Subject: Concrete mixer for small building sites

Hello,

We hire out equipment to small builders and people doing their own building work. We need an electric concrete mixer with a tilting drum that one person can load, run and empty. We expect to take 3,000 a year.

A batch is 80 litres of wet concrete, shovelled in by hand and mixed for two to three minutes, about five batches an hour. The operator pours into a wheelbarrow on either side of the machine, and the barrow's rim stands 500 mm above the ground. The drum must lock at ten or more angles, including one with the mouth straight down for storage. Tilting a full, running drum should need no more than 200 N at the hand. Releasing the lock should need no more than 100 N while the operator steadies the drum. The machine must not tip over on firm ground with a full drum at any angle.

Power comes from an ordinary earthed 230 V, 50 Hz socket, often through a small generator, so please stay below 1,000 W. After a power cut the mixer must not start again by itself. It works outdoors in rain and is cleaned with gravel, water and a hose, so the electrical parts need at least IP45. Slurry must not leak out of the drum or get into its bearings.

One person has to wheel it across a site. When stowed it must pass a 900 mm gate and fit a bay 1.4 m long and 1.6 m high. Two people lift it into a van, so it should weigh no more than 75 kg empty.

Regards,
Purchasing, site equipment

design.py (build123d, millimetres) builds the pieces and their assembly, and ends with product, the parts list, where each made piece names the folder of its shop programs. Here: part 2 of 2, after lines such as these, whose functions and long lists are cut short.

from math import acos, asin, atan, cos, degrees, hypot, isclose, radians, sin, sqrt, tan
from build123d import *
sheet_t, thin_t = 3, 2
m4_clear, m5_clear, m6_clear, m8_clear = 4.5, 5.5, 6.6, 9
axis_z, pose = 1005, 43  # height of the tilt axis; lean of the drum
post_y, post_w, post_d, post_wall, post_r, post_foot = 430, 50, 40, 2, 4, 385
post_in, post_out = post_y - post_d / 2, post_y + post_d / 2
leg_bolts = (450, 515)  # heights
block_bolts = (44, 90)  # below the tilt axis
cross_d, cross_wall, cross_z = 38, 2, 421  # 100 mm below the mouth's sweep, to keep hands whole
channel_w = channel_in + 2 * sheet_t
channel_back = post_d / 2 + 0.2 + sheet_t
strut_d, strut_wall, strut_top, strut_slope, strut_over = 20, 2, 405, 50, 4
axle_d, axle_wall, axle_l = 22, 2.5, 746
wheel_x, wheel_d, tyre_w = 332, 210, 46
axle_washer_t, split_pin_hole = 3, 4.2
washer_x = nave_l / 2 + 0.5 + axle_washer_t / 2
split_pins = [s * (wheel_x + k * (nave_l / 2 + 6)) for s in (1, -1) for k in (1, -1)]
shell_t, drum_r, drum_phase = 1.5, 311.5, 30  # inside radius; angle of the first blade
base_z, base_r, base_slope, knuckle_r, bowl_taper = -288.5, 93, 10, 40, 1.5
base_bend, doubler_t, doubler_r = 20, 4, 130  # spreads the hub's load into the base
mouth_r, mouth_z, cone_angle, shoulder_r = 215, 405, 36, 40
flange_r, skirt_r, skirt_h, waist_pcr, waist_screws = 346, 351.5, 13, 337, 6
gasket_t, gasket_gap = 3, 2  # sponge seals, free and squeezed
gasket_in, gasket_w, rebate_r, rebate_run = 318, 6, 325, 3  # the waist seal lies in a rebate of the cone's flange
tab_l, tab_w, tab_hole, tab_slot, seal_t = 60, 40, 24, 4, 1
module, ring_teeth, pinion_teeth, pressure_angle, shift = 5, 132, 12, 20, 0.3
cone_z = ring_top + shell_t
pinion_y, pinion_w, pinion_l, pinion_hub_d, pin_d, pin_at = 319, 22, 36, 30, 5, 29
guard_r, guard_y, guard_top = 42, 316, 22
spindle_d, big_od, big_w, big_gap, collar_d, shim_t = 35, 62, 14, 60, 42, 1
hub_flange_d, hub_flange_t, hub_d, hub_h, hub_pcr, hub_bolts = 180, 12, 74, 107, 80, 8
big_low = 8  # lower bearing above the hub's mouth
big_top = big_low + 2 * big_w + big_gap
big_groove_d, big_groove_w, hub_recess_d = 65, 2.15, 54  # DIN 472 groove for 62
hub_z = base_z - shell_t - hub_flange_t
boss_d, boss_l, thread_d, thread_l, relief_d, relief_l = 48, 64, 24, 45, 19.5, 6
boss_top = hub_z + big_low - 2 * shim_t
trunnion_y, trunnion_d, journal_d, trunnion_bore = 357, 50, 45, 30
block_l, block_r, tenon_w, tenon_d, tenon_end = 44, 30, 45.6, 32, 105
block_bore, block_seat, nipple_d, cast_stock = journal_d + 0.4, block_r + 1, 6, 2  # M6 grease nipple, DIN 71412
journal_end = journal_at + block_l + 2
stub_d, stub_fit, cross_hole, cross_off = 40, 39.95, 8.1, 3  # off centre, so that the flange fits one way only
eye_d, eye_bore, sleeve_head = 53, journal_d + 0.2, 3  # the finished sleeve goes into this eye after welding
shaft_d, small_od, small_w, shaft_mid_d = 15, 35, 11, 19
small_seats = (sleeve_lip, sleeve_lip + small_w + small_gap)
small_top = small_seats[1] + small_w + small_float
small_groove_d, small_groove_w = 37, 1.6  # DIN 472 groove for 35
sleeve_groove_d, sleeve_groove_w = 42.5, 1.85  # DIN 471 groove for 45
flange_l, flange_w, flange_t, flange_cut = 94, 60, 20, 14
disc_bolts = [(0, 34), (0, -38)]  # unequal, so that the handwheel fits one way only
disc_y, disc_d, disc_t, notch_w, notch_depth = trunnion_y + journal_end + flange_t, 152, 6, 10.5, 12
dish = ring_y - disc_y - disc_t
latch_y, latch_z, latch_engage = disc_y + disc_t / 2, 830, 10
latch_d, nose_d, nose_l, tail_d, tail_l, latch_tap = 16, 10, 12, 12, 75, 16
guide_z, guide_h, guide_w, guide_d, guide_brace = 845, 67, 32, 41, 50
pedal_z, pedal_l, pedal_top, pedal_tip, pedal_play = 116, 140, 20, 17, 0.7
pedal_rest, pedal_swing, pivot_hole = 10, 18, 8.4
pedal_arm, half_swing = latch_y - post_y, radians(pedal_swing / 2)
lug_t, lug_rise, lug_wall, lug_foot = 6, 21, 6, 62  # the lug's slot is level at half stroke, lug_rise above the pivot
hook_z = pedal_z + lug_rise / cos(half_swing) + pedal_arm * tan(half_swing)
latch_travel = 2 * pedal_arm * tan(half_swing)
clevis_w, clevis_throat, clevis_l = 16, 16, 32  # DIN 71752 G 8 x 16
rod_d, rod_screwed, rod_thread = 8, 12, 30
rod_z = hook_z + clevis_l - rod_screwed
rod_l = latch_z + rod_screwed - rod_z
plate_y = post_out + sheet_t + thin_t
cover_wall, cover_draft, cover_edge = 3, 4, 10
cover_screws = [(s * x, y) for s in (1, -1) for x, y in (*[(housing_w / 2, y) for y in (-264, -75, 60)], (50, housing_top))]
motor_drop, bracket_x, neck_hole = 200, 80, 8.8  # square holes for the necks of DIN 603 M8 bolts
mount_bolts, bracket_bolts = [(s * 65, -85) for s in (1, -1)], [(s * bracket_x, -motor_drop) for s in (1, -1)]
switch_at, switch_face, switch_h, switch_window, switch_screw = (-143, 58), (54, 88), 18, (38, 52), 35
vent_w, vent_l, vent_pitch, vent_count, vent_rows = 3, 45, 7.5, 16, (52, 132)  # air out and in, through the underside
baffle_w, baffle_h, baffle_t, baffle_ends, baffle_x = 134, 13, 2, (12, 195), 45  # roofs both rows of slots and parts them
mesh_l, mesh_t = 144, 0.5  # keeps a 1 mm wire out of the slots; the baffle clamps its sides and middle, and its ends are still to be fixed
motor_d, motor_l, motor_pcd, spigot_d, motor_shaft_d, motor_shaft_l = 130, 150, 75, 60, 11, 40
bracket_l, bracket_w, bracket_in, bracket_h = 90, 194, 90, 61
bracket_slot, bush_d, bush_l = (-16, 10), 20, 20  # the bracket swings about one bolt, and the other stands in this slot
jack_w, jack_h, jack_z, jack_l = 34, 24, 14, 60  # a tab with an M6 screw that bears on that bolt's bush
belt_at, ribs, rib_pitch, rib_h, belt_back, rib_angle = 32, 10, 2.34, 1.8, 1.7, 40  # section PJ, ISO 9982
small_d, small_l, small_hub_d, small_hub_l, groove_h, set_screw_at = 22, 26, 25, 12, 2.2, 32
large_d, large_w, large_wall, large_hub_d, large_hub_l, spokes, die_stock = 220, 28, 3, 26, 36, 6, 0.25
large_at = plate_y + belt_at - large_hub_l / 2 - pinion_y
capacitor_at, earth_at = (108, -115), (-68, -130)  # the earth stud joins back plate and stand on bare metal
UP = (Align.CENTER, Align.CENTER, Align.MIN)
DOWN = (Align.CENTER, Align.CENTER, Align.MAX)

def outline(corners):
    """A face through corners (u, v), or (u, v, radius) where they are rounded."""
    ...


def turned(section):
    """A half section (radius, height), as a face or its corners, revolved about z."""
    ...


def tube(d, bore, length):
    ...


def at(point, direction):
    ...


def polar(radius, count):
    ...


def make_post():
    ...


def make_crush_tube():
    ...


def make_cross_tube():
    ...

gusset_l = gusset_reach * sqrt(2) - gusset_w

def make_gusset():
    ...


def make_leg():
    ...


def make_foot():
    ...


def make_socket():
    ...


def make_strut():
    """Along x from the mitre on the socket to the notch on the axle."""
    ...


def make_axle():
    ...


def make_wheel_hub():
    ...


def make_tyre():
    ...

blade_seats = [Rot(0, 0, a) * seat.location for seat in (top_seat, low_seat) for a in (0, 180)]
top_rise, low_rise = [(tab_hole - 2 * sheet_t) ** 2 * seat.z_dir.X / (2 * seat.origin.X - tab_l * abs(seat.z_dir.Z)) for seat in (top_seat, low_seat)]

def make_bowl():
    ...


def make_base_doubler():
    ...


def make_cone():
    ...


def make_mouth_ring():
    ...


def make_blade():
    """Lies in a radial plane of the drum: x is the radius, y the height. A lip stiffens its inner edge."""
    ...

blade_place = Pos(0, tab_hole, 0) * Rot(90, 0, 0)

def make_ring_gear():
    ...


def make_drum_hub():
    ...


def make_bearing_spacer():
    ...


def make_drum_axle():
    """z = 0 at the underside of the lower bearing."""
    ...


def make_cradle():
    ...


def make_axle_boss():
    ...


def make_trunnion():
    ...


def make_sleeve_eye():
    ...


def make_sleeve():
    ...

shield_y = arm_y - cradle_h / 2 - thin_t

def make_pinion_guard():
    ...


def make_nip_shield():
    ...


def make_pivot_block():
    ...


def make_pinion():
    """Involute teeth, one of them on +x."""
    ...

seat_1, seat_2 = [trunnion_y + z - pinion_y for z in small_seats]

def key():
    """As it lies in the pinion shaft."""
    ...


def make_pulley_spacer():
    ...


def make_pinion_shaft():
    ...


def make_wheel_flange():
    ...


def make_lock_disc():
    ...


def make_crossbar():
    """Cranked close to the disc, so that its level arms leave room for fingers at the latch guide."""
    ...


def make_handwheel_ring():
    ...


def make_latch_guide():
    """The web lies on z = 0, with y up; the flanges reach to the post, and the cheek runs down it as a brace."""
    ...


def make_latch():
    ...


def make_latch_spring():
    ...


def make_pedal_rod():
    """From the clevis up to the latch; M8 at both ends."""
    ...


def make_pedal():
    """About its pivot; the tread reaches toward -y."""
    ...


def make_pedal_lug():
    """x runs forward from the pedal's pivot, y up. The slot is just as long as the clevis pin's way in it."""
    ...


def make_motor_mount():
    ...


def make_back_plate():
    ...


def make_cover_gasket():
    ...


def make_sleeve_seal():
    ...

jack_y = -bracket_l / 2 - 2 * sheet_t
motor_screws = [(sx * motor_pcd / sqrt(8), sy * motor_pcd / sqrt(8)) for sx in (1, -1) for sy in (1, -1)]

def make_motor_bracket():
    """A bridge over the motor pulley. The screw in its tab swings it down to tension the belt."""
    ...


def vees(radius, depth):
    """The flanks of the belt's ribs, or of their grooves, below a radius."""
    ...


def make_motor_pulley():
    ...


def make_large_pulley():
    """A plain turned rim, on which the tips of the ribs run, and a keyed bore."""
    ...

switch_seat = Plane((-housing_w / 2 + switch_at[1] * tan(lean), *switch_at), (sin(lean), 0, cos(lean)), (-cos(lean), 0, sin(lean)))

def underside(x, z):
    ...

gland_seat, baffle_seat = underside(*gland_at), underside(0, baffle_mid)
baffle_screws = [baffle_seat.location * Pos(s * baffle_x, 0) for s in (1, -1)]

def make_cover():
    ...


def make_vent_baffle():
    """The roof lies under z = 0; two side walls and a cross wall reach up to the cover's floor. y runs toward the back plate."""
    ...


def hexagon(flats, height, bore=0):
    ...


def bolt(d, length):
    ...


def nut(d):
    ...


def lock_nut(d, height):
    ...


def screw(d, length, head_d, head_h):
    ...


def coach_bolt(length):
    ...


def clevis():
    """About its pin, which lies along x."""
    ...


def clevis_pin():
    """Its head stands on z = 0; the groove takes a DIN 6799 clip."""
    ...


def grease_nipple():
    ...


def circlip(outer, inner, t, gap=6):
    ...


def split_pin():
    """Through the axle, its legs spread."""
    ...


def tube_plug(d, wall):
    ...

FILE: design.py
def drum_bearing():
    """Outer ring with its balls and seals, and inner ring with their track."""
    track = [(22, 4), (20.5, 5.5), (20.5, big_w - 5.5), (22, big_w - 4)]
    balls = [(r + 0.05, z) for r, z in ((22, 1), *track, (22, big_w - 1))]
    return (turned([(big_od / 2, big_w, 1), (big_od / 2, 0, 1), (27, 0), (27, 1), *balls, (27, big_w - 1), (27, big_w)]),
            turned([(spindle_d / 2, big_w, 1), (spindle_d / 2, 0, 1), (22, 0), *track, (22, big_w)]))


def motor():
    """Face on z = 0, with a spigot and four M6 holes. Its fan blows through it from the far end."""
    with BuildPart() as body:
        Cylinder(motor_d / 2, motor_l, align=UP)
        fillet(body.edges().sort_by(Axis.Z)[-1], 15)
        Cylinder(spigot_d / 2, 2.5, align=DOWN)
        with Locations(*motor_screws):
            Cylinder(3, 14, align=UP, mode=Mode.SUBTRACT)
        with PolarLocations(motor_d / 2 - 14, 10):
            Hole(8)
        Cylinder(motor_shaft_d / 2 + 0.05, 80, mode=Mode.SUBTRACT)
    return body.part


def motor_shaft():
    with BuildPart() as shaft:
        with Locations((0, 0, -motor_shaft_l)):
            Cylinder(motor_shaft_d / 2, motor_shaft_l + 39.9, align=UP)
            with Locations((0, -motor_shaft_d + 1, 0)):
                Box(motor_shaft_d, motor_shaft_d, motor_shaft_l - 4, align=UP, mode=Mode.SUBTRACT)
    return shaft.part


def belt():
    big, small = large_d / 2 + rib_h, small_d / 2
    spread = asin((big - small) / motor_drop)
    top, low = Vector(big * cos(spread), -big * sin(spread)), Vector(small * cos(spread), -motor_drop - small * sin(spread))
    half = ribs * rib_pitch / 2
    with BuildPart() as loop:
        with BuildLine():
            ThreePointArc(top, (0, big), (-top.X, top.Y))
            Line((-top.X, top.Y), (-low.X, low.Y))
            ThreePointArc((-low.X, low.Y), (0, -motor_drop - small), low)
            Line(low, top)
        with BuildSketch(Plane(top, top.normalized(), top.cross(Vector(0, 0, 1)))):
            add(outline([(belt_back, half), (0, half), *vees(0, rib_h)[::-1], (0, -half), (belt_back, -half)]))
        sweep()
    return loop.part


def switch():
    """No-volt release switch in a raised frame; the wall's face is z = 0."""
    with BuildPart() as body:
        with BuildSketch():
            RectangleRounded(*switch_face, 4)
        extrude(amount=switch_h)
        fillet(body.edges().group_by(Axis.Z)[-1], 2)
        with BuildSketch():
            RectangleRounded(switch_window[0] - 1, switch_window[1] - 1, 2)
        extrude(amount=-30)
        with GridLocations(0, 2 * switch_screw, 1, 2):
            Hole(m4_clear / 2)
    return body.part


def button():
    with BuildPart() as key:
        with BuildSketch():
            RectangleRounded(24, 19, 3)
        extrude(amount=9)
        fillet(key.edges().group_by(Axis.Z)[-1], 2)
    return key.part


def vent_mesh():
    """Woven mesh, drawn as a plain sheet."""
    with BuildPart() as mesh:
        with BuildSketch():
            Rectangle(baffle_w, mesh_l)
            with GridLocations(2 * baffle_x, 0, 2, 1):
                Circle(m4_clear / 2, mode=Mode.SUBTRACT)
        extrude(amount=mesh_t)
    return mesh.part


def gland():
    with BuildPart() as body:
        add(turned([(0, -8), (8, -8), (8, 0), (7.6, 0), (7.6, 5.5), (10.6, 5.5), (10.6, 19), (7.6, 25), (0, 25)]))
        add(hexagon(19, 3.5))
        Hole(4)
    return body.part


def plug():
    """Angled earthed plug, CEE 7/7: pins of 4.8 at 19 centres; the cord leaves along +z."""
    with BuildPart() as body:
        with Locations(Rot(90, 0, 0)):
            Cylinder(18, 30)
            fillet(body.edges().filter_by(GeomType.CIRCLE), 4)
            with Locations((0, 0, -15)), GridLocations(19, 0, 2, 1):
                Cylinder(2.4, 19, align=DOWN)
        Cone(9, 5, 50, align=UP)
    return body.part


if __name__ == "__main__":
    X, Y, Z = Vector(1, 0, 0), Vector(0, 1, 0), Vector(0, 0, 1)
    rearward, forward = Plane((0, 0, 0), -X, Y).location, Plane((0, 0, 0), X, -Y).location  # z along the tilt axis, y up
    on_axis = Pos(0, 0, axis_z)
    tilted = on_axis * Rot(0, pose, 0)
    drum = tilted * Rot(0, 0, drum_phase)
    housing = on_axis * Pos(0, plate_y, 0) * rearward
    motor_face = housing * Pos(0, -motor_drop, bracket_h)
    on_gasket = Pos(0, 0, gasket_gap)
    cover_place = housing * on_gasket
    switch_place, gland_place = cover_place * switch_seat.location, cover_place * gland_seat.location
    pedal_place = Pos(0, -post_y, pedal_z) * Rot(pedal_rest, 0, 0)
    sleeve_place, shaft_place = tilted * Pos(0, trunnion_y, 0) * rearward, tilted * Pos(0, pinion_y, 0) * rearward * Rot(0, 0, 180 / pinion_teeth)
    disc_place, flange_place = tilted * Pos(0, -disc_y, 0) * forward, tilted * Pos(0, flange_t - disc_y, 0) * forward
    hub_place, flip = drum * Pos(0, 0, hub_z), Rot(180, 0, 0)
    wheels = [at((s * wheel_x, post_y, wheel_d / 2), X) for s in (1, -1)]
    leg_points = [(s * post_y, z) for s in (-1, 1) for z in leg_bolts] + [(-post_y, pedal_z)]
    block_points = [(s * post_y, axis_z - below) for s in (-1, 1) for below in block_bolts]
    gusset_mid = gusset_l / sqrt(8)
    tab_places = [drum * seat * Pos(0, 0, -rise - sheet_t) * flip for seat, rise in zip(blade_seats, (top_rise, top_rise, low_rise, low_rise))]
    clevis_place, jack_place = Pos(0, -latch_y, hook_z), housing * Pos(bracket_x, -motor_drop, jack_z)
    plug_at = (84, 480, 200)

    post, gusset, strut, block, blade = make_post(), make_gusset(), make_strut(), make_pivot_block(), make_blade()
    crush_tube, (outer_ring, inner_ring) = make_crush_tube(), drum_bearing()
    wheel_hub, tyre, m8_lock_nut, m8_washer, push_button = make_wheel_hub(), make_tyre(), lock_nut(8, 9.2), tube(16, 8.4, 1.6), button()

    assembly = Compound(children=[
        *[Pos(0, s * post_y, post_foot) * post for s in (-1, 1)],  # Post
        *[at((-post_w / 2, y, z), X) * crush_tube for y, z in leg_points[:4]],  # Crush tube
        Pos(0, -post_in, cross_z) * rearward * make_cross_tube(),  # Cross tube-1
        *[Rot(0, 0, a) * Plane((0, gusset_mid - post_in, cross_z + cross_d / 2 + gusset_mid), Z - Y, X).location * gusset for a in (0, 180)],  # Gusset
        Plane((0, -post_out - guide_d, guide_z), -X, Y).location * make_latch_guide(),  # Latch guide-1
        housing * Pos(0, 0, -thin_t - sheet_t) * make_motor_mount(),  # Motor mount-1
        Pos(0, -post_y, 0) * make_leg(),  # Leg-1
        Pos(0, -post_y - (channel_back - post_d / 2) / 2, 0) * make_foot(),  # Foot-1
        Pos(0, post_y, 0) * Rot(0, 0, 180) * make_socket(),  # Socket-1
        *[Pos(0, post_y, strut_top) * Rot(0, 0, a) * Pos(channel_w / 2, 0, 0) * Rot(0, strut_slope, 0) * strut for a in (0, 180)],  # Strut
        Pos(0, post_y, wheel_d / 2) * make_axle(),  # Axle-1
        *[place * wheel_hub for place in wheels],  # Wheel hub
        *[place * tyre for place in wheels],  # Tyre
        *[place * Pos(0, 0, s * k * washer_x - axle_washer_t / 2) * tube(39, 23, axle_washer_t) for place, s in zip(wheels, (1, -1)) for k in (1, -1)],  # Axle washer
        *[at((s * axle_l / 2, post_y, wheel_d / 2), s * X) * tube_plug(axle_d, axle_wall) for s in (1, -1)],  # Axle plug
        *[Pos(x, post_y, wheel_d / 2) * split_pin() for x in split_pins],  # Split pin
        *[at((channel_w / 2, y, z), X) * bolt(8, 70) for y, z in leg_points],  # Leg bolt
        *[at((-channel_w / 2, y, z), -X) * m8_lock_nut for y, z in leg_points],  # Leg nut
        pedal_place * make_pedal(),  # Pedal-1
        pedal_place * Plane((lug_t / 2, 0, 0), -Y, -X).location * make_pedal_lug(),  # Pedal lug-1
        Pos(0, -latch_y, rod_z) * make_pedal_rod(),  # Pedal rod-1
        clevis_place * clevis(),  # Clevis-1
        clevis_place * at((clevis_w / 2, 0, 0), X) * clevis_pin(),  # Clevis pin-1
        clevis_place * at((-clevis_w / 2 - 0.22, 0, 0), -X) * circlip(12, 6, 0.7, 5),  # Clevis clip-1
        *[place * nut(8) for place in (Pos(0, -latch_y, latch_z) * flip, clevis_place * Pos(0, 0, clevis_l))],  # Rod nut
        Pos(0, -latch_y, latch_z) * make_latch(),  # Latch-1
        Pos(0, -latch_y, guide_z + sheet_t) * make_latch_spring(),  # Latch spring-1
        *[Pos(0, s * post_y, axis_z) * rearward * block for s in (-1, 1)],  # Pivot block
        *[at((-block_r, s * post_y, axis_z), -X) * grease_nipple() for s in (-1, 1)],  # Grease nipple
        *[at((post_w / 2, y, z), X) * bolt(8, 65) for y, z in block_points],  # Block bolt
        *[at((-post_w / 2, y, z), -X) * m8_lock_nut for y, z in block_points],  # Block nut
        tilted * make_cradle(),  # Cradle-1
        tilted * Pos(0, 0, boss_top - boss_l) * make_axle_boss(),  # Axle boss-1
        tilted * Pos(0, -trunnion_y, 0) * forward * make_trunnion(),  # Trunnion-1

        sleeve_place * Pos(0, 0, sleeve_head) * make_sleeve_eye(),  # Sleeve eye-1
        sleeve_place * make_sleeve(),  # Sleeve-1
        tilted * Pos(0, guard_y, 0) * rearward * make_pinion_guard(),  # Pinion guard-1
        tilted * Pos(0, shield_y, 0) * rearward * make_nip_shield(),  # Nip shield-1
        sleeve_place * Pos(0, 0, journal_end + 0.05) * circlip(52, sleeve_groove_d, 1.75),  # Sleeve circlip-1
        *[sleeve_place * Pos(0, 0, z) * tube(small_od, 21.5, small_w) for z in small_seats],  # Pinion bearing outer
        *[sleeve_place * Pos(0, 0, z) * tube(21.4, shaft_d, small_w) for z in small_seats],  # Pinion bearing inner
        sleeve_place * Pos(0, 0, small_top + 0.05) * circlip(small_groove_d, 30.5, 1.5),  # Shaft circlip-1
        shaft_place * make_pinion_shaft(),  # Pinion shaft-1
        shaft_place * make_pinion(),  # Pinion-1
        shaft_place * at((0, -pinion_hub_d / 2, pin_at), Y) * tube(pin_d + 0.08, pin_d - 2, pinion_hub_d),  # Pinion pin-1
        drum * make_bowl(),  # Bowl-1

        drum * make_base_doubler(),  # Base doubler-1
        drum * make_cone(),  # Cone-1
        drum * Pos(0, 0, mouth_z) * make_mouth_ring(),  # Mouth ring-1
        drum * make_ring_gear(),  # Ring gear-1
        drum * Pos(0, 0, cone_z) * tube(2 * (gasket_in + gasket_w), 2 * gasket_in, gasket_t),  # Waist gasket-1
        *[drum * Pos(x, y, cone_z + shell_t) * screw(8, 16, 14, 4.4) for x, y in polar(waist_pcr, waist_screws)],  # Waist screw
        *[drum * Rot(0, 0, a) * blade_place * blade for a in (0, 180)],  # Blade
        *[drum * seat * Pos(0, 0, shell_t) * tube(14, 8.1, seal_t) for seat in blade_seats],  # Blade seal
        *[drum * seat * Pos(0, 0, shell_t + seal_t) * screw(8, 20, 14, 4.4) for seat in blade_seats],  # Blade screw
        *[place * tube(24, 8.4, 2) for place in tab_places],  # Blade washer
        *[place * Pos(0, 0, 2) * m8_lock_nut for place in tab_places],  # Blade nut
        hub_place * make_drum_hub(),  # Drum hub-1
        *[drum * Pos(x, y, base_z + doubler_t) * bolt(8, 20) for x, y in polar(hub_pcr, hub_bolts)],  # Hub bolt
        *[hub_place * Pos(0, 0, z) * outer_ring for z in (big_low, big_top - big_w)],  # Drum bearing outer
        *[hub_place * Pos(0, 0, z) * inner_ring for z in (big_low, big_top - big_w)],  # Drum bearing inner
        hub_place * Pos(0, 0, big_low + big_w) * make_bearing_spacer(),  # Bearing spacer-1
        hub_place * Pos(0, 0, big_low - 2.05) * circlip(big_groove_d, 54, 2),  # Hub circlip-1
        hub_place * Pos(0, 0, big_low) * make_drum_axle(),  # Drum axle-1
        *[tilted * Pos(0, 0, boss_top + k * shim_t) * tube(45, spindle_d + 0.1, shim_t) for k in (0, 1)],  # Shim
        tilted * Pos(0, 0, boss_top - boss_l) * flip * tube(44, 25, 4),  # Drum washer-1
        tilted * Pos(0, 0, boss_top - boss_l - 4) * flip * lock_nut(thread_d, 28.7),  # Drum nut-1
        flange_place * make_wheel_flange(),  # Wheel flange-1
        flange_place * at((flange_w / 2, cross_off, flange_t / 2), X) * bolt(8, 75),  # Cross bolt-1
        flange_place * at((-flange_w / 2, cross_off, flange_t / 2), -X) * m8_lock_nut,  # Cross nut-1
        disc_place * make_lock_disc(),  # Lock disc-1
        disc_place * Pos(0, 0, disc_t) * make_crossbar(),  # Crossbar-1
        disc_place * Pos(0, 0, disc_t + dish) * make_handwheel_ring(),  # Handwheel ring-1
        *[disc_place * Pos(x, y, disc_t) * bolt(8, 20) for x, y in disc_bolts],  # Disc bolt
        housing * Pos(0, 0, -thin_t) * make_back_plate(),  # Back plate-1
        *[housing * Pos(x, y, -thin_t - sheet_t) * flip * bolt(8, 20) for x, y in mount_bolts],  # Mount bolt
        *[housing * Pos(x, y, 0) * m8_washer for x, y in mount_bolts],  # Mount washer
        *[housing * Pos(x, y, 1.6) * m8_lock_nut for x, y in mount_bolts],  # Mount nut
        housing * make_sleeve_seal(),  # Sleeve seal-1
        *[housing * Pos(x, y, -thin_t - sheet_t) * flip * coach_bolt(40) for x, y in bracket_bolts],  # Bracket bolt
        *[housing * Pos(x, y, sheet_t) * tube(bush_d, 8.4, bush_l) for x, y in bracket_bolts],  # Bracket bush
        *[housing * Pos(x, y, sheet_t + bush_l) * m8_lock_nut for x, y in bracket_bolts],  # Bracket nut
        jack_place * at((0, -bush_d / 2 - jack_l, 0), -Y) * bolt(6, jack_l),  # Tension screw-1
        jack_place * at((0, jack_y, 0), -Y) * nut(6),  # Tension nut-1
        housing * Pos(0, -motor_drop, 0) * make_motor_bracket(),  # Motor bracket-1
        motor_face * motor(),  # Motor-1
        motor_face * motor_shaft(),  # Motor shaft-1
        *[motor_face * Pos(x, y, -sheet_t) * flip * bolt(6, 12) for x, y in motor_screws],  # Motor bolt
        housing * Pos(0, -motor_drop, belt_at) * make_motor_pulley(),  # Motor pulley-1
        housing * at((0, -motor_drop - motor_shaft_d / 2 - 7, belt_at - small_l / 2 + set_screw_at), -Y) * Cylinder(3, 8, align=DOWN),  # Set screw-1
        shaft_place * Pos(0, 0, seat_2 + small_w) * make_pulley_spacer(),  # Pulley spacer-1
        shaft_place * key(),  # Pulley key-1
        shaft_place * Pos(0, 0, large_at + large_hub_l / 2) * make_large_pulley(),  # Large pulley-1
        shaft_place * Pos(0, 0, large_at + large_hub_l) * tube(22, 6.6, 2),  # Pulley washer-1
        shaft_place * Pos(0, 0, large_at + large_hub_l + 2) * bolt(6, 16),  # Pulley bolt-1
        housing * Pos(0, 0, belt_at) * belt(),  # Belt-1
        housing * Pos(*capacitor_at, 0) * turned([(0, -12), (4, -12), (4, 0), (17.5, 0), (17.5, 70), (0, 70)]),  # Capacitor-1
        housing * Pos(*capacitor_at, -thin_t) * flip * m8_lock_nut,  # Capacitor nut-1
        housing * Pos(*earth_at, -thin_t - sheet_t) * flip * tube(10, 5.3, 0.6),  # Earth washer-1
        housing * Pos(*earth_at, -thin_t - sheet_t - 0.6) * flip * bolt(5, 16),  # Earth stud-1
        *[housing * Pos(*earth_at, z) * tube(10, 5.3, 1) for z in (0, 1)],  # Earth terminal
        housing * Pos(*earth_at, 2) * lock_nut(5, 6.2),  # Earth nut-1
        housing * make_cover_gasket(),  # Cover gasket-1
        cover_place * make_cover(),  # Cover-1
        cover_place * baffle_seat.location * Pos(0, 0, -cover_wall - mesh_t) * vent_mesh(),  # Vent mesh-1
        cover_place * baffle_seat.location * Pos(0, 0, baffle_t - baffle_h - cover_wall - mesh_t) * Rot(0, 0, 180) * make_vent_baffle(),  # Vent baffle-1
        *[cover_place * place * screw(4.2, 13, 8, 3.4) for place in baffle_screws],  # Baffle screw
        *[housing * Pos(x, y, -thin_t) * flip * screw(4.8, 16, 9.1, 4) for x, y in cover_screws],  # Cover screw
        switch_place * switch(),  # Switch-1
        switch_place * Pos(0, 11, switch_h) * push_button,  # Start button-1
        switch_place * Pos(0, -11, switch_h) * push_button,  # Stop button-1
        *[switch_place * Pos(0, s * switch_screw, switch_h) * screw(4, 30, 8, 3.1) for s in (1, -1)],  # Switch screw
        *[switch_place * Pos(0, s * switch_screw, -cover_wall) * flip * lock_nut(4, 5) for s in (1, -1)],  # Switch nut
        gland_place * gland(),  # Cable gland-1
        gland_place * Pos(0, 0, -cover_wall) * flip * hexagon(22, 5, 16),  # Gland nut-1
        Pos(plug_at) * plug(),  # Plug-1
    ])

    ORANGE, BLACK, ZINC = "#e8501e paint", "#141414 paint", "zinc steel"
    S235, DC01, IRON, C45, EPDM = "mild steel S235", "steel DC01", "cast iron", "steel C45", "rubber EPDM"
    made = {
        **dict.fromkeys([
            "Post", "Crush tube", "Cross tube", "Gusset", "Latch guide", "Motor mount", "Leg", "Socket", "Strut", "Axle", "Pedal", "Pedal lug", "Cradle",
            "Axle boss", "Trunnion", "Sleeve eye", "Pinion guard", "Nip shield", "Wheel flange", "Lock disc", "Crossbar", "Handwheel ring", "Back plate",
            "Motor bracket"], (S235, BLACK)),
        "Foot": (DC01, BLACK), "Bowl": (DC01, ORANGE), "Cone": (DC01, ORANGE), **dict.fromkeys(["Base doubler", "Mouth ring", "Blade"], (S235, ORANGE)),
        "Ring gear": (IRON, ORANGE), "Drum hub": (IRON, ORANGE), "Pivot block": (IRON, BLACK),
        "Drum axle": (C45, ZINC), "Pinion shaft": (C45, ZINC), "Pinion": (C45, "blackened steel"), "Latch": (C45, ZINC),
        **dict.fromkeys(["Sleeve", "Bearing spacer", "Pulley spacer", "Pedal rod"], (S235, ZINC)),
        "Latch spring": ("stainless steel 304", "stainless steel"), "Motor pulley": ("free-cutting steel 11SMnPb30", ZINC),
        "Large pulley": ("aluminium A380", "aluminium"), "Cover": ("PP V0", "#2c2e32 plastic"), "Vent baffle": ("PP V0", "#2c2e32 plastic"),
        "Wheel hub": ("PP", "#6c7074 plastic"), "Tyre": ("rubber NR", "black rubber"), "Sleeve seal": (EPDM, "black rubber"),
        "Cover gasket": ("foam", "black rubber"),  # closed-cell EPDM sponge
    }
    standard = {
        "Leg bolt": "ISO4017 M8x70", "Block bolt": "ISO4017 M8x65", "Cross bolt": "ISO4017 M8x75", "Hub bolt": "ISO4017 M8x20",
        "Disc bolt": "ISO4017 M8x20", "Mount bolt": "ISO4017 M8x20", "Motor bolt": "ISO4017 M6x12", "Pulley bolt": "ISO4017 M6x16",
        "Earth stud": "ISO4017 M5x16", "Waist screw": "ISO7380 M8x16", "Blade screw": "ISO7380 M8x20", "Switch screw": "ISO7045 M4x30",
        "Cover screw": "TAPPING 4.8x16", "Set screw": "ISO4026 M6x8", "Cable gland": "GLAND M16",
        "Baffle screw": "TAPPING 4.2x13", "Tension screw": f"ISO4017 M6x{jack_l}", "Tension nut": "ISO4032 M6", "Clevis clip": "DIN6799 6",
        **dict.fromkeys(["Leg nut", "Block nut", "Blade nut", "Cross nut", "Mount nut", "Bracket nut", "Capacitor nut"], "ISO7040 M8"),
        "Rod nut": "ISO4032 M8", "Earth nut": "ISO7040 M5", "Switch nut": "ISO10511 M4", "Drum nut": "ISO7040 M24",
        "Mount washer": "ISO7089 M8", "Drum washer": "ISO7089 M24", "Pinion bearing outer": "BEARING 6202", "Pinion bearing inner": "BEARING 6202",
    }
    MOTOR = ("open-frame capacitor motor for concrete mixers, 230 V 50 Hz, 800 W input, S6 30 %, 2800 rpm, with fan and 135 C thermal protector "
             "on a lead of its own; spigot 60, 4 x M6 on 75, flatted shaft 11 x 40")
    SWITCH = "enclosed no-volt release switch 230 V 16 A, two-pole, with a fifth terminal A1 for its coil, IP55, with gasket"

    def thread(male, d, pitch, start, end):
        return {"male": male, "d": d, "pitch": pitch, "from": start, "to": end}

    def unit(name, finish=ZINC, material="steel", **more):
        return {"bought": name, "finish": finish, "material": material, **more}

    pieces = {name: {"folder": name.lower().replace(" ", "_"), "material": m, "finish": f} for name, (m, f) in made.items()}
    pieces["Latch"]["threads"] = [thread(False, rod_d, 1.25, (0, 0, 0), (0, 0, latch_tap))]
    pieces["Pedal rod"]["threads"] = [thread(True, rod_d, 1.25, (0, 0, rod_l), (0, 0, rod_l - rod_thread)), thread(True, rod_d, 1.25, (0, 0, 0), (0, 0, rod_thread))]
    pieces |= {name: {"bought": code, "finish": ZINC} for name, code in standard.items()}
    pieces["Cable gland"]["finish"] = "black plastic"
    pieces |= {
        "Axle washer": unit("washer DIN 125 23 x 39 x 3"), "Pulley washer": unit("washer ISO 7094 6.6 x 22 x 2"), "Shim": unit("shim DIN 988 35 x 45 x 1"),
        "Blade washer": unit("washer ISO 7093 8.4 x 24 x 2"), "Blade seal": unit("bonded sealing washer M8, 14 x 1, steel ring with EPDM lip"),
        "Waist gasket": unit("self-adhesive closed-cell EPDM sponge strip 6 x 3, 2020 long", "black rubber", "foam"),
        "Vent mesh": unit("woven mesh, openings 0.8, wire 0.25, cut 134 x 144 with two holes 4.5", "stainless steel", "stainless steel 304", grams=15),
        "Pulley key": unit("parallel key DIN 6885 A 5 x 5 x 32", "steel", C45), "Bracket bush": unit("spacer bush 8.4 x 20 x 20"),
        "Bracket bolt": unit("coach bolt DIN 603 M8 x 40", threads=[thread(True, 8, 1.25, (0, 0, -40), (0, 0, -18))]),
        "Clevis": unit("clevis DIN 71752 G 8 x 16, M8", threads=[thread(False, rod_d, 1.25, (0, 0, clevis_l), (0, 0, clevis_throat))]),
        "Clevis pin": unit("grooved pin 8 x 19 for clevis DIN 71752"),
        "Grease nipple": unit("grease nipple DIN 71412 A M6 x 1", threads=[thread(True, nipple_d, 1, (0, 0, 0), (0, 0, -5.5))]),
        "Split pin": unit("split pin ISO 1234 4 x 32", ZINC, S235, set=True),
        "Pinion pin": unit("spring pin ISO 8752 5 x 30", "blackened steel", "spring steel"),  # slit, and 5.4 across when free
        "Axle plug": unit("ribbed plug for 22 x 2.5 tube", "black plastic", "LDPE"),
        "Sleeve circlip": unit("circlip DIN 471 45 x 1.75", "blackened steel", "spring steel", flexible=True),
        "Shaft circlip": unit("circlip DIN 472 35 x 1.5", "blackened steel", "spring steel", flexible=True),
        "Hub circlip": unit("circlip DIN 472 62 x 2", "blackened steel", "spring steel", flexible=True),
        "Drum bearing outer": unit("ball bearing 6007-2RS C3 35 x 62 x 14", "steel", grams=105),
        "Drum bearing inner": unit("ball bearing 6007-2RS C3 35 x 62 x 14", "steel", grams=50),
        "Belt": unit("ribbed belt 10 PJ 838", "black rubber", "rubber"),
        "Motor": unit(MOTOR, "dark grey paint", grams=6500, threads=[thread(False, 6, 1, (x, y, 0), (x, y, 14)) for x, y in motor_screws]),
        "Motor shaft": unit(MOTOR, "steel"),
        "Capacitor": unit("sealed motor capacitor 16 uF 450 V with leads and M8 stud", "white plastic", "PP", grams=80, threads=[thread(True, 8, 1.25, (0, 0, 0), (0, 0, -12))]),
        "Earth terminal": unit("ring terminal M5", "brass", "brass"), "Earth washer": unit("serrated washer DIN 6798 A 5.3 x 10 x 0.6"),
        "Switch": unit(SWITCH, "black plastic", "PA6", grams=110),
        "Start button": unit(SWITCH, "#2f9a62 plastic", "PA6"), "Stop button": unit(SWITCH, "#d0202a plastic", "PA6"),  # they move in the switch
        "Gland nut": unit("gland lock nut M16 x 1.5", "black plastic", "PA6", threads=[thread(False, 16, 1.5, (0, 0, 0), (0, 0, 5))]),
        "Plug": unit("earthed plug CEE 7/7 230 V 16 A", "black plastic", "PVC"),
    }

    def copies(name, count):
        return [f"{name}-{k + 1}" for k in range(count)]

    def one(*names):
        return [f"{name}-1" for name in names]

    def put(names, direction=None, travel=40, **more):
        names = [names] if isinstance(names, str) else names
        return {"put": names, **({"from": direction, "travel": travel} if direction else {}), **more}

    def group(name, steps, direction, travel):
        return [{"group": name, "steps": steps}, put("@" + name, direction, travel)]

    def cable(d, finish, place, *points, end="frame"):
        """A lead through points of a placed piece; it leaves each toward the next."""
        spots = [(place * Pos(p)).position for p in points]
        ways = [(spots[min(k + 1, len(spots) - 1)] - spots[max(k - 1, 0)]).normalized() for k in range(len(spots))]
        return {"d": d, "finish": finish, "through": [["frame" if p != spots[-1] else end, p, w] for p, w in zip(spots, ways)]}

    def blade_fixing(k):
        out, side = Plane(drum * blade_seats[k]).z_dir, Plane(drum * blade_seats[k]).x_dir
        return [put(f"Blade seal-{k + 1}", out, 25), put(f"Blade screw-{k + 1}", out, 25),
                *[put(f"{name}-{k + 1}", path=[-15 * out, -40 * side, -100 * side.cross(up), 750 * up]) for name in ("Blade washer", "Blade nut")]]

    up, across = Plane(tilted).z_dir, Plane(tilted).x_dir
    centre, motor_at = (0, 0, axis_z), (0, 0, axis_z - motor_drop)
    switch_way, gland_way = Plane(switch_place).z_dir, Plane(gland_place).z_dir
    inlet, outlet = ((gland_place * Pos(0, 0, z)).position for z in (-8, 25))
    entry, earth = (on_gasket * gland_seat.location * Pos(0, 0, -8)).position, Vector(earth_at)
    air_out, air_in = ((cover_place * underside(vent_pitch / 2, z).location * Pos(0, 0, -2 * cover_wall)).position for z in vent_rows)
    terminals = [(on_gasket * switch_seat.location * Pos(x, y, -30)).position for x, y in ((-4, -18), (10, -18), (-4, 18), (10, 18), (10, 0))]

    product = {
        "name": "Concrete mixer, 190 litres",
        "yearly": 3000,
        "pieces": pieces,
        "bodies": {
            "frame": ["Post-1"],
            "cradle": one("Cradle", "Axle boss", "Trunnion", "Sleeve eye", "Sleeve", "Pinion guard", "Nip shield", "Sleeve circlip", "Shaft circlip", "Drum axle",
                          "Drum washer", "Drum nut", "Wheel flange", "Cross bolt", "Cross nut", "Lock disc", "Crossbar", "Handwheel ring")
            + [c for name in ("Pinion bearing outer", "Drum bearing inner", "Shim", "Disc bolt") for c in copies(name, 2)],
            "drum": one("Bowl", "Base doubler", "Cone", "Mouth ring", "Ring gear", "Waist gasket", "Drum hub", "Bearing spacer", "Hub circlip")
            + copies("Blade", 2) + copies("Drum bearing outer", 2) + copies("Waist screw", waist_screws) + copies("Hub bolt", hub_bolts)
            + [c for name in ("Blade seal", "Blade screw", "Blade washer", "Blade nut") for c in copies(name, 4)],
            "pinion": one("Pinion shaft", "Pinion", "Pinion pin", "Pulley spacer", "Pulley key", "Large pulley", "Pulley washer", "Pulley bolt")
            + copies("Pinion bearing inner", 2),
            "rotor": one("Motor shaft", "Motor pulley", "Set screw"),
            "pedal": one("Pedal", "Pedal lug"),
            "latch": one("Latch", "Pedal rod", "Clevis", "Clevis pin", "Clevis clip") + copies("Rod nut", 2),
            "near wheel": ["Wheel hub-1", "Tyre-1"],
            "far wheel": ["Wheel hub-2", "Tyre-2"],
            "plug": ["Plug-1"],
        },
        "joins": [[a, b, "weld"] for a, others in {  # MIG, before coating
            "Cross tube-1": copies("Post", 2) + copies("Gusset", 2),
            "Post-1": ["Gusset-1", "Latch guide-1", "Crush tube-1", "Crush tube-2"], "Post-2": ["Gusset-2", "Motor mount-1", "Crush tube-3", "Crush tube-4"],
            "Leg-1": ["Foot-1"], "Socket-1": copies("Strut", 2), "Axle-1": copies("Strut", 2), "Pedal-1": ["Pedal lug-1"],
            "Cradle-1": one("Axle boss", "Trunnion", "Sleeve eye", "Nip shield"), "Nip shield-1": ["Pinion guard-1"],
            "Crossbar-1": one("Lock disc", "Handwheel ring"), "Cone-1": ["Mouth ring-1"], "Bowl-1": ["Base doubler-1"]}.items() for b in others]
        + [[c, tapped, "glue"] for name, count, tapped in (  # thread-locking sealant
            ("Hub bolt", hub_bolts, "Drum hub-1"), ("Waist screw", waist_screws, "Ring gear-1"), ("Disc bolt", 2, "Wheel flange-1"),
            ("Motor bolt", 4, "Motor-1"), ("Pulley bolt", 1, "Pinion shaft-1"), ("Set screw", 1, "Motor pulley-1")) for c in copies(name, count)]
        + [["Drum hub-1", "Bowl-1", "glue"], ["Sleeve-1", "Sleeve eye-1", "glue"]]  # flange sealant; retaining compound takes up the eye's play
        + [["Waist gasket-1", "Bowl-1", "glue"], ["Cover gasket-1", "Back plate-1", "glue"], ["Sleeve seal-1", "Back plate-1", "glue"]]  # self-adhesive
        + [[c, seat, "press"] for name, seat in (("Pinion bearing inner", "Pinion shaft-1"), ("Drum bearing outer", "Drum hub-1")) for c in copies(name, 2)]
        + [["Pinion pin-1", "Pinion shaft-1", "press"], ["Pinion pin-1", "Pinion-1", "press"]] + [[c, "Axle-1", "press"] for c in copies("Axle plug", 2)]
        + [[tyre, hub, "snap"] for tyre, hub in zip(copies("Tyre", 2), copies("Wheel hub", 2))]  # the tyre is stretched over the rim's bead
        + [["Sleeve circlip-1", "Sleeve-1", "snap"], ["Shaft circlip-1", "Sleeve-1", "snap"], ["Hub circlip-1", "Drum hub-1", "snap"],
           ["Clevis clip-1", "Clevis pin-1", "snap"]],

        "joints": [
            {"name": "tilt", "type": "hinge", "on": "frame", "moves": "cradle", "at": centre, "axis": Y, "after": {"pedal": pedal_swing}, "holds_by": ["Latch-1", "Lock disc-1"]},
            {"name": "motor", "type": "hinge", "on": "frame", "moves": "rotor", "at": motor_at, "axis": Y},
            {"name": "pinion", "type": "hinge", "on": "cradle", "moves": "pinion", "at": centre, "axis": Y},
            {"name": "drum", "type": "hinge", "on": "cradle", "moves": "drum", "at": centre, "axis": up},
            {"name": "pedal", "type": "hinge", "on": "frame", "moves": "pedal", "at": (0, -post_y, pedal_z), "axis": X, "range": [0, pedal_swing]},
            {"name": "latch", "type": "slide", "on": "frame", "moves": "latch", "at": (0, -latch_y, latch_z), "axis": -Z, "range": [0, latch_travel]},
            *[{"name": name, "type": "hinge", "on": "frame", "moves": name, "at": place.position, "axis": X} for name, place in zip(("near wheel", "far wheel"), wheels)],
            # The plug is free on the end of its cord
            {"name": "plug", "type": "ball", "on": "frame", "moves": "plug", "at": Vector(plug_at) + 50 * Z, "axis": Z, "range": [-10, 10], "slack": True},
        ],
        "stops": [{"joint": "pedal", "at": angle, "between": ["Pedal-1", "Leg-1"]} for angle in (0, pedal_swing)],
        "loops": [{"between": ["pedal", "latch"], "type": "slot", "at": clevis_place.position, "axis": X, "along": (0, -cos(half_swing), sin(half_swing))}],
        "couples": [
            # The belt holds the pinion to the stand, so tilting also turns the drum by 1/11 of the tilt
            {"follows": "pinion", "drive": "motor", "between": ["Large pulley-1", "Motor pulley-1"], "belt": "Belt-1"},
            {"follows": "drum", "drive": "pinion", "ratio": -pinion_teeth / ring_teeth, "between": ["Ring gear-1", "Pinion-1"]},
        ],
        "springs": [{"copy": "Latch spring-1", "from": ["frame", (0, -latch_y, guide_z + sheet_t)], "to": ["latch", (0, -latch_y, latch_z + tail_l)]}],

        "cables": [  # the leads to the cover have enough slack to lift it off
            cable(7, "black rubber", Pos(), inlet, outlet, outlet - 40 * Z, (72, 490, 537), (84, 480, 427), (102, 475, 367), (118, 480, 363), (110, 490, 407),
                  (42, 495, 469), (24, 487, 499), (46, 475, 527), (80, 468, 497), (98, 465, 417), (128, 471, 342), (158, 480, 322), (174, 487, 352),
                  (118, 501, 407), (54, 507, 462), (44, 503, 507), (80, 501, 523), (100, 497, 477), (74, 490, 352), Vector(plug_at) + 90 * Z, Vector(plug_at) + 50 * Z, end="plug"),
            *[cable(2.5, colour, housing, entry, entry + 20 * Y, (-85, -225, 70), end + 10 * X, end) for colour, end in zip(("brown plastic", "blue plastic"), terminals[:2])],
            # Live and neutral to the motor. The red lead feeds the switch's coil through the thermal protector, so that a trip drops the switch out.
            *[cable(2.5, colour, housing, start, start + 20 * X, (x, -125, 100), (x, -motor_drop + sqrt((motor_d / 2) ** 2 - x ** 2), 100))
              for colour, start, x in zip(("brown plastic", "blue plastic", "red plastic"), terminals[2:], (-8, -20, -32))],
            *[cable(2.5, "white plastic", housing, (capacitor_at[0], capacitor_at[1] + s, 70), (capacitor_at[0], capacitor_at[1] + s, 95), (85, -motor_drop + s, 110),
                    (sqrt((motor_d / 2) ** 2 - s ** 2), -motor_drop + s, 110)) for s in (-6, 6)],
            cable(2.5, "green plastic", housing, entry, entry + 20 * Y, (-108, -235, 25), (-108, -160, 15), earth + (-26, 0, 5), earth + (-5, 0, 0.5)),
            cable(2.5, "green plastic", housing, earth + (0, -5, 1.5), earth + (-4, -18, 8), earth + (-4, -22, 50), earth + (4, -16, 85),
                  (-motor_d / sqrt(8), motor_d / sqrt(8) - motor_drop, 90)),
        ],
        "order": [
            put("Post-1"), put("Cross tube-1", Y), put("Post-2", Y), put(copies("Crush tube", 4), X, 60), put(copies("Gusset", 2), X),
            put("Latch guide-1", -Y), put("Motor mount-1", Y),
            *group("axle bracket", [put("Socket-1"), put("Strut-1", X), put("Strut-2", -X), put("Axle-1", -Z)], Y, 60),
            *[step for k, out in ((1, X), (2, -X)) for step in (
                put(f"Split pin-{2 * k}", Z), put(f"Axle washer-{2 * k}", out, 80),
                *group(f"wheel {k}", [put(f"Wheel hub-{k}"), put(f"Tyre-{k}", out, 50)], out, 80),
                put(f"Axle washer-{2 * k - 1}", out), put(f"Split pin-{2 * k - 1}", Z), put(f"Axle plug-{k}", out))],
            *group("leg", [put("Foot-1"), put("Leg-1", Z)], -Y, 60),
            *group("pedal", [put("Pedal-1"), put("Pedal lug-1", Z)], -Plane(pedal_place).y_dir, 60),
            put(copies("Leg bolt", 5), X, 80), put(copies("Leg nut", 5), -X, 20),  # the fifth is the pedal's pivot and is not drawn tight
            *group("rod", [put("Pedal rod-1"), put("Rod nut-1", Z), put("Rod nut-2", -Z), put("Clevis-1", -Z)], -Y, 50),
            put("Clevis pin-1", X, 25), put("Clevis clip-1", -Y, 15), put("Latch spring-1", X), put("Latch-1", Z, 90),
            *group("cradle", [
                put("Cradle-1"), put("Axle boss-1", up, 70), put(["Trunnion-1", "Sleeve eye-1"], up), put("Nip shield-1", -Y), put("Pinion guard-1", -Y),
                put("Sleeve-1", -Y, 150),
                *group("pinion shaft", [put("Pinion shaft-1"), put(["Pinion bearing inner-1", "Pinion bearing outer-1"], -Y, 60),
                                        put(["Pinion bearing inner-2", "Pinion bearing outer-2"], Y, 60)], Y, 150),
                put("Shaft circlip-1", Y, 60), put("Pinion-1", -Y, 50), put("Pinion pin-1", Plane(shaft_place).y_dir),
                put("Pivot block-1", -Y, 80), put("Pivot block-2", Y, 100), put("Sleeve circlip-1", Y, 60), put(copies("Grease nipple", 2), -X, 15)], Z, 260),
            put(copies("Block bolt", 4), X, 70), put(copies("Block nut", 4), -X, 20),
            put("Back plate-1", Y, 60), put("Sleeve seal-1", Y, 60), put(copies("Mount bolt", 2), -Y, 25), put(copies("Mount washer", 2), Y, 16),
            put(copies("Mount nut", 2), Y, 14), put(copies("Bracket bolt", 2), -Y, 45),
            *group("motor", [put(["Motor-1", "Motor shaft-1"]), put("Motor pulley-1", -Y), put("Set screw-1", -Z, 10), put("Motor bracket-1", -Y, 60),
                             put(copies("Motor bolt", 4), -Y, 20)], Y, 40),
            put(copies("Bracket bush", 2), Y), put(copies("Bracket nut", 2), Y, 14),
            *group("tensioner", [put("Tension screw-1"), put("Tension nut-1", Z, 50)], -Z, 45),
            put("Pulley spacer-1", Y, 55), put("Pulley key-1", Plane(shaft_place).x_dir, 10), put("Large pulley-1", Y, 50), put("Pulley washer-1", Y), put("Pulley bolt-1", Y),
            put("Belt-1", in_place="wound"),  # looped on with the bracket swung up, then tensioned by the screw and clamped
            put("Capacitor-1", Y), put("Capacitor nut-1", -Y, 15), put("Earth washer-1", -Y, 15), put("Earth stud-1", -Y, 20),
            *[put(c, Y, 15) for c in copies("Earth terminal", 2)], put("Earth nut-1", Y, 15), put("Cover gasket-1", Y, 220),
            *group("cover", [
                put("Cover-1"), put(one("Switch", "Start button", "Stop button"), switch_way), put(copies("Switch screw", 2), switch_way),
                put(copies("Switch nut", 2), -switch_way, 15), put("Cable gland-1", gland_way, 15), put("Gland nut-1", -gland_way, 15),
                *[put(c, path=[-5 * gland_way, -220 * Y]) for c in one("Vent mesh", "Vent baffle")], put(copies("Baffle screw", 2), gland_way, 15)], Y, 220),
            put(copies("Cover screw", 4), path=[-20 * Y, -300 * X]), put(copies("Cover screw", len(cover_screws))[4:], path=[-20 * Y, 300 * X]), put("Plug-1", Y),
            put(copies("Shim", 2)[0], up), put(copies("Shim", 2)[1], up),
            *group("drum", [
                # Each bearing is pressed by its outer ring; the lower one slides over the axle and stops on the spacer.
                put("Drum hub-1"), put(["Drum bearing inner-2", "Drum bearing outer-2"], -up, 105), put("Bearing spacer-1", -up, 90), put("Drum axle-1", -up, 105),
                put(["Drum bearing inner-1", "Drum bearing outer-1"], -up, 140), put("Hub circlip-1", -up, 125),
                *group("bowl", [put("Bowl-1"), put("Base doubler-1", up, 350)], up, 110), put(copies("Hub bolt", hub_bolts), up, 25),
                put("Ring gear-1", -up, 480), put(copies("Blade", 2), up, 350), *blade_fixing(2), *blade_fixing(3), put("Waist gasket-1", up, 310),
                *group("cone", [put("Cone-1"), put("Mouth ring-1", up)], up, 320),
                put(copies("Waist screw", waist_screws), up, 20), *blade_fixing(0), *blade_fixing(1)], up, 500),
            put("Drum washer-1", -up, 60), put("Drum nut-1", -up, 60),
            put("Wheel flange-1", -Y), put("Cross bolt-1", across, 80), put("Cross nut-1", -across, 20),
            *group("handwheel", [put("Lock disc-1"), put("Crossbar-1", -Y), put("Handwheel ring-1", -Y)], -Y, 40),
            put(copies("Disc bolt", 2), -Y, 25),
        ],
        "show": [
            {"move": {"motor": 18000}, "seconds": 2, "steady": True},
            {"move": {"pedal": pedal_swing, "motor": 21600}, "seconds": 0.4, "steady": True},
            {"move": {"tilt": 113 - pose, "motor": 34200}, "seconds": 1.4, "steady": True},
            {"move": {"pedal": 0, "motor": 41400}, "seconds": 0.8, "steady": True},
            {"move": {"pedal": pedal_swing, "motor": 45000}, "seconds": 0.4, "steady": True},
            {"move": {"tilt": 0, "motor": 55800}, "seconds": 1.2, "steady": True},
            {"move": {"pedal": 0, "motor": 59400}, "seconds": 0.4, "steady": True},
        ],
        "carries": [{"on": ["Bowl-1"], "newtons": 2000}],
        # Cover and back plate are the rated enclosure: a gasket seals their seam, and air passes only through the mesh under the baffle.
        "spec": {"size": [820, 1270, 1455], "grams": 74800, "volts": 230, "watts": 800, "ip": 45, "flows": [{"of": "air", "in": air_in, "out": air_out}], "loads": [
            {"in": "Bowl-1", "bar": 0.15}, {"joint": "pedal", "newtons": 800}, {"joint": "tilt", "newton_metres": 110},
            {"on": "Handwheel ring-1", "newtons": 300, "way": Y}]},
    }
